**Under-bed mounting rails for a fifth-wheel hitch**

**Who and why**
- Owners of one pickup model tow heavy fifth-wheel trailers, but want a usable load bed when the hitch is out.
- The rails stay under the bed. The hitch drops into four sockets and locks by a quarter turn.

**The hitch**
- Four feet, 762 mm apart across the truck and 330 mm along it.
- Each anchor head is a 42 mm circle with flats 27 mm apart and 5 mm corners, up to 16 mm thick. A dome 24 mm wide adds 2 mm below.
- The head hangs 8.5 mm below the foot and enters with its length along the truck. The hitch's own nut takes up slack.

**The truck**
- Chassis members are 90 mm wide. Their outer faces are 1,054 mm apart at the hitch centre, each closing 1° towards the front.
- Use the existing holes for 5/8 in bolts: 122 mm ahead of centre, 34 to 44 mm down; and 221 mm behind, 54 mm down.
- Chassis top to bed underside: 53 mm. Bed sheet: 2 mm.
- Between wheel-arch liners: 1,250 mm.
- Fitters saw 76 mm bed holes; cover the edges.

**Loads**
- Trailer 11,340 kg, 27.8 kN on the kingpin, 432 mm above the feet.
- Braking 0.5 g, pulling away 0.3 g, with a margin of 1.5 on yield.
- SAE J2638 endurance.

**Targets**
- At most 25 mm left standing above the bed.
- Complete kit under 60 kg.
- Landing faces in one plane within 1 mm.
- One person tightens every joint from below.
- Ten winters of road salt.

**Business**
- 3,000 kits a year; works cost under $300, tooling under $60,000.
- We are a towing-equipment maker with machining, welding, cutting, forming, presswork and coating. Suppliers offer forgings, castings, extrusions, mouldings, heat treatment, plating and fasteners.

---

**Braking lifts the rear sockets**

The trailer pushes with 11,340 kg × 9.81 × 0.5 = 55.6 kN. Acting 432 mm up on a 330 mm base, it moves 72.7 kN from the rear pair of feet to the front pair. Half the kingpin load, 13.9 kN, holds the rear pair down. That leaves 58.8 kN of lift, or 29.4 kN at each rear socket. Each front socket is pressed down with 43.3 kN, and each of the four takes 13.9 kN of shear. Pulling away at 0.3 g lifts the front sockets with 14.9 kN each. The kingpin load alone is only 7 kN a socket, so braking sizes nearly everything.

**Two cross rails, with sockets added from above**

Two rails lie across the chassis tops, one under each pair of feet. At 50.8 mm high they leave 2.2 mm below the bed. Sockets welded to the rails would stand 25 mm higher and could not pass under the bed, so each socket is a separate puck, lowered through its sawn hole and held by a screw from below.

The rails need holding down beside the chassis members. Inboard there is no room: a member starts about 437 mm from the centreline, and the puck's support inside the rail already reaches 444 mm. The rail bolts therefore stand outboard, at 565 mm, on angle brackets with outward flanges. Each bracket uses the truck's two holes.

**A rail that can be filled before it is closed**

With its ends free to pivot, a rear rail carries 29.4 kN × 184 mm = 5.4 kN·m between the pucks. One downward channel of 6.35 mm plate has a section modulus of about 7,600 mm³, which means 710 MPa. Solid bar of the same outline weighs 42 kg a rail and breaks the mass limit. A 76 × 51 mm tube of the same wall is about as strong, but nothing can be welded inside it at the pucks, 216 mm from its end, and there the top wall is cut open.

So the rail is two nested channels. The inner one opens upward and forms the floor. A steel seat 127 mm long is welded into it under each puck before the outer channel goes on. The box has about 20,600 mm³, giving 260 MPa from lift. The seat makes up for much of the opening and carries the screw's clamp from the rail's top to its floor.

In S355, a rail 76 mm wide and bent to one thickness would reach about 350 MPa at the rear openings, with sideways bending, where a margin of 1.5 asks for a yield of 525. Rails, inner channels and flange pads are therefore S600MC, which yields at 600. It costs more and, at 6.35 mm thick, needs inside bends of twice that, so the rail is 89 mm wide, to keep the flat under pucks, nuts and washers. The seats are 60 mm wide, chamfered to clear the larger bends.

The inner legs lean in 3°, so their tips enter with about 1 mm a side, closing to 0.15 mm near the welds. The outer legs are cut back 4 mm over chassis and bracket, so the floor bears there and not the edges or weld beads.

**The quarter-turn puck**

A 16 mm head hanging 8.5 mm below the foot reaches 24.5 mm down. The puck's face stands 25 mm above the rail. Sinking the 44 mm turning chamber into the rail would save height but would widen the opening from 26.8 mm to more than 44.

The slot is 43 × 28 mm, through an 8 mm rim. Once turned, the 42 mm head overlaps the rim by 7 mm a side. Half the lift on each side, 4.5 mm from the chamber wall and spread over 27 mm, bends the rim to about 230 MPa before any corner effect. The puck is therefore 42CrMo4, hardened and tempered.

The shank is flat-sided and keyed in the rail with 0.4 mm a side, so one person can tighten its screw from below. At 200 N·m a 5/8 in screw clamps with about 63 kN. Braking tips the puck with 13.9 kN × 25 mm = 348 N·m. The clamp left after lift, 33.6 kN, resists with at least 18 mm of lever: 605 N·m. But tipping and lift together need 48.7 kN from the screw, and torque scatter of a quarter would leave less, so the tightening method has to be settled before release.

**Stiffening the bracket only where it bends**

The rear rail bolt lifts 27 mm out from the bracket's leg, a moment of 0.8 kN·m. Even spread over 100 mm of 8 mm flange, that is 750 MPa. In 12 mm plate, bent to its own thickness, the bend would end 24 mm from the chassis face, but the washer reaches in to 16 mm. I keep 8 mm plate and weld a gusset beside each rail bolt. The rear bolts also get an 8 mm pad under the flange. If a gusset takes the whole lift, its welds on the pad carry 29.4 kN / (2 × 3.5 × 42 mm) = 100 MPa.

Slots in the flange let the rails slide while they are lined up. Each bolt finishes within 2 mm of its slot's outer end, so if friction lets go the front bolts bear braking and the rear ones pulling. In the leg, the rear hole is round and bears lift; the front one is an upright slot that accepts the chassis holes' scatter.

**Nuts nobody can reach**

No spanner gets inside the rail. Each 3/4 in nut is welded to a plate 63.5 × 38.1 mm, slid in from the rail's open end. Its 74 mm diagonal cannot turn between walls 63.2 mm apart.

**Processes for 3,000 kits**

The tooling budget rules out large press dies for rails and brackets. Both are laser-cut and bent on a brake, which asks for one thickness, inside radii of at least that thickness in S355 and twice that in S600MC, and rail legs shorter than the inside width. Rail, inner channel and gussets share 6.35 mm S600MC plate; the pads are cut from 8 mm. Bracket slots are milled after bending, because they lie close to the bend.

Seats are sawn from S355 bar and milled. The puck's chamber is wider than its mouth, which a forging cannot give, so it is investment cast round a soluble core, then tapped, hardened and ground at its ends. At 12,000 a year, nut plates earn a small blanking tool and the trim rings a mould, in ASA for sunlight.

Weldments get a dip primer that reaches inside, then powder coat, masked where bolts clamp. Water leaves each puck beside its shank and drains through an 8 mm hole in the floor.

**Bought parts**

These are 3/4 in and 5/8 in grade 5 bolts, both 2 in long, with conical washers, and weld nuts. The rear rail bolts fill the nut's 16.3 mm and stand 1.8 mm past it. Carriage bolts for the chassis are fitted on the truck.

**Order of assembly**

1. Weld seats into the inner channels, press on the rails, line up the openings with pins and weld both seams. Coat.
2. Weld pads and gussets to the brackets and coat. Weld nuts to their plates and zinc plate them.
3. Slide the nut plates into the rails first, as the wheel-arch liners leave only 28 mm at each end. Slide the rails in over the chassis, hold the brackets up under their ends and start the rail bolts.
4. Fit the chassis bolts and saw the bed holes.
5. Slip a trim ring over each puck from below, lower the puck and start its screw.
6. Square the pattern with the hitch and tighten everything.

**Check against the brief**

- Hitch pattern and anchors: met; 762 × 330.2 mm, with 0.5 mm a side round the head before coating. A head thicker than 16 mm may not lock.
- Truck holes, bed gap and covered edges: met; 17.5 mm holes, the front one slotted for bolts 26 to 46 mm down, a 50.8 mm rail in 53 mm, and an 89 mm ring over a 76 mm hole.
- Width: met; about 1,225 mm over the brackets.
- Height above the bed: met; 20.8 mm.
- Mass: met; about 54 kg, to which the chassis bolts add little.
- Kingpin load: met; at most about 65 MPa in the rail, against 600 / 1.5 = 400.
- Braking at 0.5 g with a margin of 1.5: missed. At the rear rail's openings, with the seat, lift gives 5.4 kN·m / 20,100 mm³ = 270 MPa, and sideways bending adds about 30. That is 300 MPa against a yield of 600, a margin of 2, and the brackets' stiffness should help. But the rail's floor may yield locally at its bolts and tips, as may the slot's edge under the washer. Before release, those local stresses have to be worked out against S600MC, and the gusseted brackets and the seats' share of the bending against S355. Any reinforcement that they ask for isn't in the model.
- Pulling at 0.3 g: not shown, and to be tested; the lift is half that of braking, but the front flanges have no pads, and in the leg's upright slot only friction holds the bracket down. Flange stress and chassis-bolt clamp must be worked out first.
- SAE J2638 endurance: to be tested. The edges of the puck's shank root may yield slightly at first tightening; the stress there, with braking added, is still to be worked out against the hardened steel's yield.
- Faces within 1 mm: to be tested; it depends on how straight the rails come from welding.
- Tightening from below by one person: met for rails and pucks, as nuts and pucks cannot turn; open for the chassis bolts, as the round rear hole can't take a carriage bolt's square neck; a plate to hold it isn't in the model yet, and is to be tested.
- Ten winters of salt: to be tested.
- Works cost and tooling: not costed; both need working out against $300 and $60,000 before tools are ordered. Shared plate, brake bending and standard bolts serve them.

design.py (build123d, millimetres) builds the pieces and their assembly, and ends with product, the parts list, where each made piece names the folder of its shop programs. Its other words: bodies: what moves as one, the first standing still; joins: how the copies of a body hold; order: each copy with the way it comes from, and how far; stands: false if it is held, hung or bolted down; mounted: what a wall, door or bench holds; part_of: the larger machine; carries: the load of its use; yearly: how many are made in a year; spec: the ratings, loads, sizes and flows of such a product.

FILE: design.py
"""Under-bed rail kit for a fifth-wheel hitch. The rails run along Y, across the truck."""
from math import hypot, radians, tan

from build123d import *

INCH = 25.4
PUCK_PITCH = 30 * INCH  # along a rail: the standard 30 x 13 in puck pattern of the hitch's feet
RAIL_PITCH = 13 * INCH

# Rail: a channel open downward, with a second one welded into it as its floor
WALL = INCH / 4
BEND_R = 2 * WALL  # the least for S600MC of this thickness
RAIL_L, RAIL_W, RAIL_H = 47 * INCH, 3.5 * INCH, 2 * INCH
RELIEF, RELIEF_Y = 4, 415  # the legs are cut back where the rail lies on chassis and bracket
TOP_HOLE_D, TOP_HOLE_Y = 9.5, RAIL_L / 2 - INCH
TOE_IN = 3  # the inner legs lean inward: their tips enter the rail with 1 mm a side, and their angle can't jam it
NEST_PLAY = 0.15  # the taper closes to this at the welds' roots; a wide channel springs the rail's legs apart
CHANNEL_W = RAIL_W - 2 * (WALL + NEST_PLAY)
CHANNEL_H = 34  # its tips stay clear of the rail's corners
CHANNEL_L = RAIL_L  # runs the whole length

# Brackets, one of each hand
BRACKET_T, BRACKET_R = 8, 8
BRACKET_L, BRACKET_H, CORNER_R = 490, 83, 25
FLANGE_NARROW, FLANGE_WIDE = 72, 90
CHASSIS_Y, CHASSIS_TAPER = 527, 1  # outer face of each chassis member, and its angle; the truck's front is +X
CHASSIS_HOLE = 17.5  # for 5/8 in chassis bolts, which go in on the truck
LEG_SLOT_L, LEG_SLOT_X, LEG_SLOT_DROP = 38, 122, 36
LEG_HOLE_X, LEG_HOLE_DROP = -221, 54  # round, so that the rear bolt bears the lift of braking
REAR_SLOT_L = 54  # in the top flange; its inner end lies under the rail's edge
FRONT_SLOT_L = 44

# Gusset: ties the flange to the leg beside each rail bolt
GUSSET_W, GUSSET_H, GUSSET_T = 52, 60, WALL
GUSSET_TOE, GUSSET_HEEL = 6, 10  # the heel is clipped to clear the bend
GUSSET_X = 194  # its welds pass between the washers of rail bolt and chassis bolt

# Flange pad: doubles the flange under the rear rail bolt, which braking lifts
PAD_L, PAD_W, PAD_T, PAD_R = 120, 48, BRACKET_T, 4
PAD_Y = BRACKET_T + BRACKET_R  # it starts where the bend ends, which leaves a groove for its weld to the leg

# Puck
HEAD_D, HEAD_T, HEAD_RISE = 65, 6, 25
NECK_D = 58  # its lower end is the shoulder that is clamped on the rail's top
SLOT_L, SLOT_W, SLOT_R, MOUTH_R = 43, 28, 5, 1.5  # takes the hitch's quarter-turn T-head anchor
EDGE_R = 1
RIM_T = 8  # leaves 17 between rim and rail, for a T-head up to 16 thick
CHAMBER_D, CHAMBER_R = SLOT_L + 1, 1  # the T-head turns here
DISH_H = 4  # the chamber's floor lies below the shoulder, for the T-head's domed end
SHANK_W, SHANK_H, SHANK_R = 26, 35, 8  # keys the puck in the rail, and is tapped for its screw
ROOT_R, ROOT_H = 2.5, 5.5  # a round groove along each flat of the shank eases its root
KEY_PLAY = 0.4  # a side, between the shank and the rail's opening

# Puck seat: fills the rail under each puck, makes up for the opening, and bears the screw's clamp
SEAT_L, SEAT_W, SEAT_H = 5 * INCH, 60, RAIL_H - 2 * WALL
SEAT_FLOOR, SEAT_CHAMFER = 8, 12  # the chamfers clear the channel's corners, and let water and primer pass
SEAT_TOP_CHAMFER = 5  # clears the rail's corners
POCKET_PLAY = 0.8  # a side, round the shank
DRAIN_D, DRAIN_Y = 8, 23  # through pocket and channel, outboard of the screw's washer

# Trim ring
RING_D, RING_TOP_D, RING_BORE, RING_H, RING_EDGE = 89, 63, NECK_D + 1.2, 11, 1
RING_WALL, RING_DRAFT = 2.5, 2  # hollow underneath

# Nut plate
PLATE_W, PLATE_T = 1.5 * INCH, INCH / 4
PLATE_L = 2.5 * INCH  # too long to turn inside the rail
BOLT_Y = (RAIL_L - PLATE_L) / 2

# Rail joint: 3/4-10 UNC
BOLT_D, BOLT_PITCH = 0.75 * INCH, INCH / 10
BOLT_L, BOLT_HEAD_H, BOLT_HOLE = 2 * INCH, 12, 21
BOLT_AF, WELD_NUT_H = 28.5, 16.3
BEAD_L, BEAD_LEG = 18, 4.5  # the weld at the nut's foot
BOLT_WASHER = (1.5 * INCH, 20.6, 4)  # outside, bore, thickness

# Puck joint: 5/8-11 UNC
SCREW_D, SCREW_PITCH, SCREW_HOLE = 0.625 * INCH, INCH / 11, 17
SCREW_L, SCREW_HEAD_H, SCREW_AF = 2 * INCH, 10, 23.8
SCREW_WASHER = (1.375 * INCH, 16.7, 3)

ON_BASE = (Align.CENTER, Align.CENTER, Align.MIN)
HANGING = (Align.CENTER, Align.CENTER, Align.MAX)
LEFT, RIGHT = (Pos(0, hand * CHASSIS_Y, BRACKET_H) * Rot(Z=-hand * CHASSIS_TAPER) for hand in (1, -1))
PUCK_SPOTS = [(0, -PUCK_PITCH / 2), (0, PUCK_PITCH / 2)]
BOLT_SPOTS = [(0, -BOLT_Y), (0, BOLT_Y)]
TOP_HOLE_SPOTS = [(0, -TOP_HOLE_Y), (0, TOP_HOLE_Y)]
DRAIN_SPOTS = [(0, -PUCK_PITCH / 2 - DRAIN_Y), (0, PUCK_PITCH / 2 + DRAIN_Y)]
# Each rail bolt stands at the outer end of its slot: the hitch ties the rails, so the front bolts bear braking, the rear ones pulling
SLOT_END, SLOT_SKEW = (RAIL_PITCH + BOLT_HOLE) / 2, RAIL_PITCH / 2 * tan(radians(CHASSIS_TAPER))
FLANGE_SLOTS = [(length, (side * (SLOT_END - length / 2), BOLT_Y - CHASSIS_Y + side * SLOT_SKEW))
                for side, length in ((-1, REAR_SLOT_L), (1, FRONT_SLOT_L))]
REAR_SLOT_X, REAR_SLOT_Y = FLANGE_SLOTS[0][1]


def channel_section(width, height, toe_in=0):
    """A bent U, open toward +Y, with the outside of its web on the X axis."""
    corner = BEND_R + WALL
    with BuildSketch() as section:
        with BuildLine():
            web = Line((0, WALL / 2), (width / 2 - corner, WALL / 2))
            bend = JernArc(web @ 1, web % 1, BEND_R + WALL / 2, 90 + toe_in)
            PolarLine(bend @ 1, height - corner, 90 + toe_in)
        trace(line_width=WALL)
        mirror(about=Plane.YZ)
    return section.sketch


def double_d(diameter, across, corner):
    """A circle with two flats, which run along Y."""
    with BuildSketch() as outline:
        Circle(diameter / 2)
        Rectangle(across, 2 * diameter, mode=Mode.INTERSECT)
        fillet(outline.vertices(), corner)
    return outline.sketch


def shank_outline(play=0):
    """The section of the puck's shank, or of a hole that leaves it this play a side."""
    return double_d(NECK_D + 2 * play, SHANK_W + 2 * play, SHANK_R + play)


def make_rail():
    """Origin in the middle of the top face."""
    with BuildPart() as rail:
        with BuildSketch(Plane.XZ):
            add(channel_section(RAIL_W, RAIL_H), rotation=180)
        extrude(amount=RAIL_L / 2, both=True)
        with BuildSketch(Plane.YZ.shift_origin((0, 0, -RAIL_H))):
            Polygon((RELIEF_Y, 0), (RAIL_L / 2, 0), (RAIL_L / 2, RELIEF), (RELIEF_Y + RELIEF, RELIEF), align=None)
            mirror(about=Plane.YZ)
        extrude(amount=RAIL_W, both=True, mode=Mode.SUBTRACT)
        with BuildSketch():
            with Locations(PUCK_SPOTS):
                add(shank_outline(KEY_PLAY))
            with Locations(TOP_HOLE_SPOTS):
                Circle(TOP_HOLE_D / 2)
        extrude(amount=-WALL, mode=Mode.SUBTRACT)
    return rail.part


def make_inner_channel():
    """Origin in the middle of the underside."""
    with BuildPart() as channel:
        with BuildSketch(Plane.XZ):
            add(channel_section(CHANNEL_W, CHANNEL_H, TOE_IN))
        extrude(amount=CHANNEL_L / 2, both=True)
        with Locations(BOLT_SPOTS):
            Hole(BOLT_HOLE / 2)
        with Locations(PUCK_SPOTS):
            Hole(SCREW_HOLE / 2)
        with Locations(DRAIN_SPOTS):
            Hole(DRAIN_D / 2)
    return channel.part


def make_puck_seat():
    """Origin in the middle of the underside."""
    with BuildPart() as seat:
        Box(SEAT_W, SEAT_L, SEAT_H, align=ON_BASE)
        chamfer(seat.edges().filter_by(Axis.Y).group_by(Axis.Z)[0], SEAT_CHAMFER)
        chamfer(seat.edges().filter_by(Axis.Y).group_by(Axis.Z)[-1], SEAT_TOP_CHAMFER)
        with BuildSketch(Plane.XY.offset(SEAT_FLOOR)):
            add(shank_outline(POCKET_PLAY))
        extrude(amount=SEAT_H, mode=Mode.SUBTRACT)
        Hole(SCREW_HOLE / 2)
        with Locations((0, DRAIN_Y)):
            Hole(DRAIN_D / 2)
    return seat.part


def make_left_bracket():
    """Origin where the top face and the chassis face meet; the flange points to +Y."""
    end = BRACKET_L / 2
    with BuildPart() as bracket:
        with BuildSketch():
            Polygon((-end, 0), (end, 0), (end, FLANGE_WIDE), (-end, FLANGE_NARROW), align=None)
        extrude(amount=-BRACKET_T)
        Box(BRACKET_L, BRACKET_T, BRACKET_H, align=(Align.CENTER, Align.MIN, Align.MAX))
        lengthwise = bracket.edges().filter_by(Axis.X)
        outside, inside = (lengthwise.sort_by_distance((0, d, -d))[0] for d in (0, BRACKET_T))
        fillet(inside, BRACKET_R)
        fillet(outside, BRACKET_R + BRACKET_T)
        fillet(bracket.edges().filter_by(Axis.Z).sort_by(Axis.Y)[-2:], CORNER_R)
        fillet(bracket.edges().filter_by(Axis.Y).group_by(Axis.Z)[0], CORNER_R)
        with BuildSketch():
            for length, spot in FLANGE_SLOTS:
                with Locations(spot):
                    SlotOverall(length, BOLT_HOLE)
        extrude(amount=-BRACKET_T, mode=Mode.SUBTRACT)
        with BuildSketch(Plane.XZ):
            with Locations((LEG_SLOT_X, -LEG_SLOT_DROP)):
                SlotOverall(LEG_SLOT_L, CHASSIS_HOLE, rotation=90)
            with Locations((LEG_HOLE_X, -LEG_HOLE_DROP)):
                Circle(CHASSIS_HOLE / 2)
        extrude(amount=-BRACKET_T, mode=Mode.SUBTRACT)
    return bracket.part


def make_right_bracket():
    return mirror(make_left_bracket(), about=Plane.XZ)


def gusset_outline():
    with BuildSketch() as outline:
        Polygon((GUSSET_HEEL, 0), (0, -GUSSET_HEEL), (0, -GUSSET_H), (GUSSET_TOE, -GUSSET_H),
                (GUSSET_W, -GUSSET_TOE), (GUSSET_W, 0), align=None)
    return outline.sketch


def make_gusset():
    """Origin at mid-thickness, where the two welded edges would meet."""
    with BuildPart() as gusset:
        with BuildSketch(Plane.YZ):
            add(gusset_outline())
        extrude(amount=GUSSET_T / 2, both=True)
    return gusset.part


def make_flange_pad():
    """Origin on the top face, in the middle of the edge that lies along the bend."""
    with BuildPart() as pad:
        with BuildSketch():
            RectangleRounded(PAD_L, PAD_W, PAD_R, align=(Align.CENTER, Align.MIN))
            with Locations((0, REAR_SLOT_Y - PAD_Y)):
                SlotOverall(REAR_SLOT_L, BOLT_HOLE, mode=Mode.SUBTRACT)
        extrude(amount=-PAD_T)
    return pad.part


def chamber():
    """Half the section of the round room under the puck's rim. Water leaves it down the shank's flats."""
    with BuildSketch(Plane.XZ) as section:
        with Locations((0, -DISH_H)):
            Rectangle(CHAMBER_D / 2, DISH_H + HEAD_RISE - RIM_T, align=Align.MIN)
        for height, radius in ((-DISH_H, DISH_H), (HEAD_RISE - RIM_T, CHAMBER_R)):
            fillet(section.vertices().sort_by_distance((CHAMBER_D / 2, height))[0], radius)
    return section.sketch


def make_puck():
    """Origin in the middle of the shoulder, which stands on the rail's top."""
    with BuildPart() as puck:
        with Locations((0, 0, HEAD_RISE)):
            Cylinder(NECK_D / 2, HEAD_RISE, align=HANGING)
            Cylinder(HEAD_D / 2, HEAD_T, align=HANGING)
        fillet(puck.edges().filter_by_position(Axis.Z, HEAD_RISE - HEAD_T, HEAD_RISE).filter_by(GeomType.CIRCLE), EDGE_R)
        with BuildSketch(Plane.XZ):
            with GridLocations(SHANK_W + 2 * ROOT_R, 0, 2, 1):
                SlotOverall(2 * ROOT_H, 2 * ROOT_R, rotation=90)
        extrude(amount=HEAD_D, both=True, mode=Mode.SUBTRACT)
        extrude(shank_outline(), amount=-SHANK_H)
        chamfer(puck.edges().group_by(Axis.Z)[0], EDGE_R)
        revolve(chamber(), axis=Axis.Z, mode=Mode.SUBTRACT)
        with BuildSketch(Plane.XY.offset(HEAD_RISE)):
            add(double_d(SLOT_L, SLOT_W, SLOT_R), rotation=90)
        extrude(amount=-RIM_T - CHAMBER_R, mode=Mode.SUBTRACT)
        fillet(puck.faces().sort_by(Axis.Z)[-1].inner_wires()[0].edges(), MOUTH_R)
        Hole(SCREW_D / 2)
    return puck.part


def make_trim_ring():
    """A hollow cone that covers the sawn edge of the hole in the truck's bed."""
    bore, top, rim = RING_BORE / 2, RING_TOP_D / 2, RING_D / 2
    lean = tan(radians(RING_DRAFT))
    lip = RING_H - RING_WALL
    with BuildPart() as ring:
        with BuildSketch(Plane.XZ) as section:
            Polygon((rim, 0), (rim - lean * RING_EDGE, RING_EDGE), (top, RING_H), (bore, RING_H),
                    (bore + lean * RING_WALL, lip), (top - 0.5, lip), (rim - RING_WALL - 0.5, 0), align=None)
            for corner in ((top, RING_H), (top - 0.5, lip)):
                fillet(section.vertices().sort_by_distance(corner)[0], 2 * EDGE_R)
        revolve(axis=Axis.Z)
    return ring.part


def make_nut_plate():
    with BuildPart() as plate:
        Box(PLATE_W, PLATE_L, PLATE_T, align=ON_BASE)
        Hole(BOLT_HOLE / 2)
    return plate.part


def hexagon(flats, height):
    """A nut or bolt head with chamfered corners, standing on z = 0."""
    with BuildPart() as body:
        with BuildSketch(Plane.XZ):
            face, rim, drop = 0.48 * flats, 0.6 * flats, 0.07 * flats
            Polygon((0, 0), (face, 0), (rim, drop), (rim, height - drop), (face, height), (0, height), align=None)
        revolve(axis=Axis.Z)
        with BuildSketch():
            RegularPolygon(flats / 2, 6, major_radius=False)
        extrude(amount=height, mode=Mode.INTERSECT)
    return body.part


def make_weld_nut():
    # Bought plain and plated with its plate; the two beads that join them are drawn on the nut
    with BuildPart() as nut:
        with BuildSketch(Plane.XY.shift_origin((0, BOLT_AF / 2, 0))):
            SlotOverall(BEAD_L, 2 * BEAD_LEG)
            split(bisect_by=Plane.ZX)
        revolve(axis=Axis((0, BOLT_AF / 2, 0), (1, 0, 0)), revolution_arc=180)
        mirror(about=Plane.XZ)
        add(hexagon(BOLT_AF, WELD_NUT_H))
        Hole(BOLT_D / 2)
    return nut.part


def make_washer(outside, bore, thickness):
    # Pressed flat by its bolt, and drawn without its teeth
    with BuildPart() as washer:
        Cylinder(outside / 2, thickness, align=ON_BASE)
        Hole(bore / 2)
    return washer.part


def make_hex_bolt(diameter, pitch, length, flats, head):
    with BuildPart() as bolt:
        add(hexagon(flats, head))
        Cylinder(diameter / 2, length, align=HANGING)
        chamfer(bolt.edges().sort_by(Axis.Z)[0], pitch / 2)
    return bolt.part


def under_flanges(x, y, drop):
    """The same place under the left and the right bracket's flange, with +Y outward."""
    return [place * Pos(x, hand * y, -BRACKET_T - drop) * Rot(Z=turn) for place, hand, turn in ((LEFT, 1, 0), (RIGHT, -1, 180))]


if __name__ == "__main__":
    rail, channel, puck, ring, plate = make_rail(), make_inner_channel(), make_puck(), make_trim_ring(), make_nut_plate()
    seat, weld_nut, gusset, pad = make_puck_seat(), make_weld_nut(), make_gusset(), make_flange_pad()
    bolt, bolt_washer = make_hex_bolt(BOLT_D, BOLT_PITCH, BOLT_L, BOLT_AF, BOLT_HEAD_H), make_washer(*BOLT_WASHER)
    screw, screw_washer = make_hex_bolt(SCREW_D, SCREW_PITCH, SCREW_L, SCREW_AF, SCREW_HEAD_H), make_washer(*SCREW_WASHER)
    rails = [Pos(x, 0, BRACKET_H) for x in (-RAIL_PITCH / 2, RAIL_PITCH / 2)]
    sockets = [place * Pos(*spot) * Rot(Z=turn) for place in rails for spot, turn in zip(PUCK_SPOTS, (180, 0))]
    ends = [place * Pos(*spot) for place in rails for spot in BOLT_SPOTS]
    heads = [place * Pos(Z=-BRACKET_T - drop - BOLT_WASHER[2]) for place, drop in zip(ends, (PAD_T, PAD_T, 0, 0))]
    corners = under_flanges(-GUSSET_X, BRACKET_T, PAD_T) + under_flanges(GUSSET_X, BRACKET_T, 0)  # the rear gussets stand on the pads
    assembly = Compound(children=[
        LEFT * make_left_bracket(),  # Left bracket-1
        RIGHT * make_right_bracket(),  # Right bracket-1
        *[place * pad for place in under_flanges(REAR_SLOT_X, PAD_Y, 0)],  # Flange pad
        *[place * gusset for place in corners],  # Gusset
        *[place * Pos(Z=RAIL_H) * rail for place in rails],  # Rail
        *[place * channel for place in rails],  # Inner channel
        *[place * Pos(Z=WALL) * seat for place in sockets],  # Puck seat
        *[place * Pos(Z=WALL) * plate for place in ends],  # Nut plate
        *[place * Pos(Z=WALL + PLATE_T) * weld_nut for place in ends],  # Weld nut
        *[place * bolt_washer for place in heads],  # Rail washer
        *[place * Rot(X=180) * bolt for place in heads],  # Rail bolt
        *[place * Pos(Z=RAIL_H) * ring for place in sockets],  # Trim ring
        *[place * Pos(Z=RAIL_H) * puck for place in sockets],  # Puck
        *[place * Pos(Z=-SCREW_WASHER[2]) * screw_washer for place in sockets],  # Puck washer
        *[place * Pos(Z=-SCREW_WASHER[2]) * Rot(X=180) * screw for place in sockets],  # Puck screw
    ])


def four(name):
    return [f"{name}-{n}" for n in range(1, 5)]


def thread(male, d, pitch, length):
    return [{"male": male, "d": d, "pitch": pitch, "from": [0, 0, 0], "to": [0, 0, -length if male else length]}]


def hardware(name, grams, **more):
    return {"bought": name, "material": "steel", "finish": "zinc steel", "grams": grams, **more}


UP, DOWN = [0, 0, 1], [0, 0, -1]
BRACKETS = {1: "Left bracket-1", 2: "Right bracket-1"}
VERTICAL_RATING = 27800  # newtons: 6,250 lb on the kingpin
BRAKING = 55600  # newtons: a 25,000 lb trailer pushing at 0.5 g; the truck's tyres alone hold about 0.3 g
KINGPIN_H = 17 * INCH  # the push acts this high, so it lifts the rear pucks and presses down the front ones
SHEAR, TIPPING, CORNERING = BRAKING / 2, BRAKING * KINGPIN_H / RAIL_PITCH, BRAKING / 2  # shear and tipping: on each rail
RAIL_LIFT = [(["Puck-1", "Puck-2"], TIPPING - VERTICAL_RATING / 2), (["Puck-3", "Puck-4"], -TIPPING - VERTICAL_RATING / 2)]
POWDER_COATED = {"material": "structural steel S355", "finish": "black paint"}  # S355MC, which bends at one thickness
HIGH_YIELD = {"material": "structural steel S600MC", "finish": "black paint"}  # powder coated too; bends at two thicknesses

product = {
    "name": "Under-bed rail kit for a fifth-wheel hitch",
    "yearly": 3000,
    "pieces": {
        "Rail": {"folder": "rail", **HIGH_YIELD},
        "Inner channel": {"folder": "inner_channel", **HIGH_YIELD},
        "Puck seat": {"folder": "puck_seat", "material": "structural steel S355", "finish": "black paint"},
        "Left bracket": {"folder": "left_bracket", **POWDER_COATED},
        "Right bracket": {"folder": "right_bracket", **POWDER_COATED},
        "Flange pad": {"folder": "flange_pad", **HIGH_YIELD},
        "Gusset": {"folder": "gusset", **HIGH_YIELD},
        "Puck": {"folder": "puck", "material": "alloy steel 42CrMo4", "finish": "black paint",
                 "threads": [{"male": False, "d": SCREW_D, "pitch": SCREW_PITCH, "from": [0, 0, -SHANK_H], "to": [0, 0, -DISH_H]}]},
        "Trim ring": {"folder": "trim_ring", "material": "ASA", "finish": "black plastic"},
        "Nut plate": {"folder": "nut_plate", "material": "mild steel S235", "finish": "zinc steel"},
        "Weld nut": hardware("hex weld nut 3/4-10 UNC, low-carbon steel, bought unplated", 52, threads=thread(False, BOLT_D, BOLT_PITCH, WELD_NUT_H)),
        "Rail bolt": hardware("hex bolt 3/4-10 UNC x 2 in, grade 5", 178, threads=thread(True, BOLT_D, BOLT_PITCH, BOLT_L)),
        "Rail washer": hardware("serrated conical lock washer 3/4 x 1-1/2 in, hardened, mechanically plated", 25),
        "Puck screw": hardware("hex cap screw 5/8-11 UNC x 2 in, grade 5", 108, threads=thread(True, SCREW_D, SCREW_PITCH, SCREW_L)),
        "Puck washer": hardware("serrated conical lock washer 5/8 x 1-3/8 in, hardened, mechanically plated", 17),
    },
    "bodies": {"frame": []},
    "joins": [
        # MIG in both lower grooves: unbroken from each end to past the puck, only stitched between the pucks
        *[[f"Inner channel-{n}", f"Rail-{n}", "weld"] for n in (1, 2)],
        *[[seat, f"Inner channel-{n // 2 + 1}", "weld"] for n, seat in enumerate(four("Puck seat"))],  # MIG, along the tips of both legs
        *[[f"Flange pad-{n}", bracket, "weld"] for n, bracket in BRACKETS.items()],  # MIG all round; the groove at the bend is filled
        *[[f"Gusset-{n}", f"Flange pad-{n}", "weld"] for n in BRACKETS],  # MIG, 5 mm fillets on both sides
        *[[f"Gusset-{n + front}", bracket, "weld"] for n, bracket in BRACKETS.items() for front in (0, 2)],  # the same
        *[[nut, plate, "weld"] for nut, plate in zip(four("Weld nut"), four("Nut plate"))],  # MIG, on two flats
        *[[ring, f"Rail-{n // 2 + 1}", "rests"] for n, ring in enumerate(four("Trim ring"))],  # on the truck it lies on the bed floor
    ],

    "order": [
        *[{"group": f"rail {n}", "steps": [  # the seats stop the rail at its depth; jig pins line up openings and pockets
            {"put": [f"Inner channel-{n}"]},
            {"put": [f"Puck seat-{2 * n - 1}", f"Puck seat-{2 * n}"], "from": UP, "travel": 60},
            {"put": [f"Rail-{n}"], "from": UP, "travel": 60}]} for n in (1, 2)],
        *[{"group": f"nut plate {n}", "steps": [{"put": [f"Nut plate-{n}"]}, {"put": [f"Weld nut-{n}"], "from": UP, "travel": 30}]} for n in range(1, 5)],
        *[{"group": f"bracket {n}", "steps": [  # jig pins line up the slots of pad and flange
            {"put": [bracket]},
            {"put": [f"Flange pad-{n}"], "from": DOWN, "travel": 90},
            {"put": [f"Gusset-{n}", f"Gusset-{n + 2}"], "from": DOWN, "travel": 90}]} for n, bracket in BRACKETS.items()],
        {"put": ["@bracket 1", "@bracket 2"]},
        *[{"put": [f"@rail {n}"], "from": UP, "travel": 60} for n in (1, 2)],
        *[{"put": [f"@nut plate {n}"], "from": [0, (-1) ** n, 0], "travel": 90} for n in range(1, 5)],
        {"put": four("Rail washer"), "from": DOWN, "travel": 80},  # goes up on its bolt
        {"put": four("Rail bolt"), "from": DOWN, "travel": 130},  # 350 N m; the washer's teeth help to hold it in its slot
        {"put": four("Trim ring"), "from": UP, "travel": 30},
        {"put": four("Puck"), "from": UP, "travel": 80},
        {"put": four("Puck washer"), "from": DOWN, "travel": 40},  # goes up on its screw
        {"put": four("Puck screw"), "from": DOWN, "travel": 70},  # 200 N m
    ],
    "stands": False,
    "mounted": ["Left bracket-1", "Right bracket-1"],  # by two 5/8 in carriage bolts each, undrawn; the rails also lie on the chassis
    "part_of": "pickup truck",
    "carries": [{"on": four("Puck"), "newtons": VERTICAL_RATING}],

    "spec": {"loads": [
        *[{"on": pucks, "newtons": round(hypot(SHEAR, lift)), "way": [round(SHEAR), 0, round(lift)]} for pucks, lift in RAIL_LIFT],
        {"on": four("Puck"), "newtons": CORNERING, "way": [0, 1, 0]}]},
}
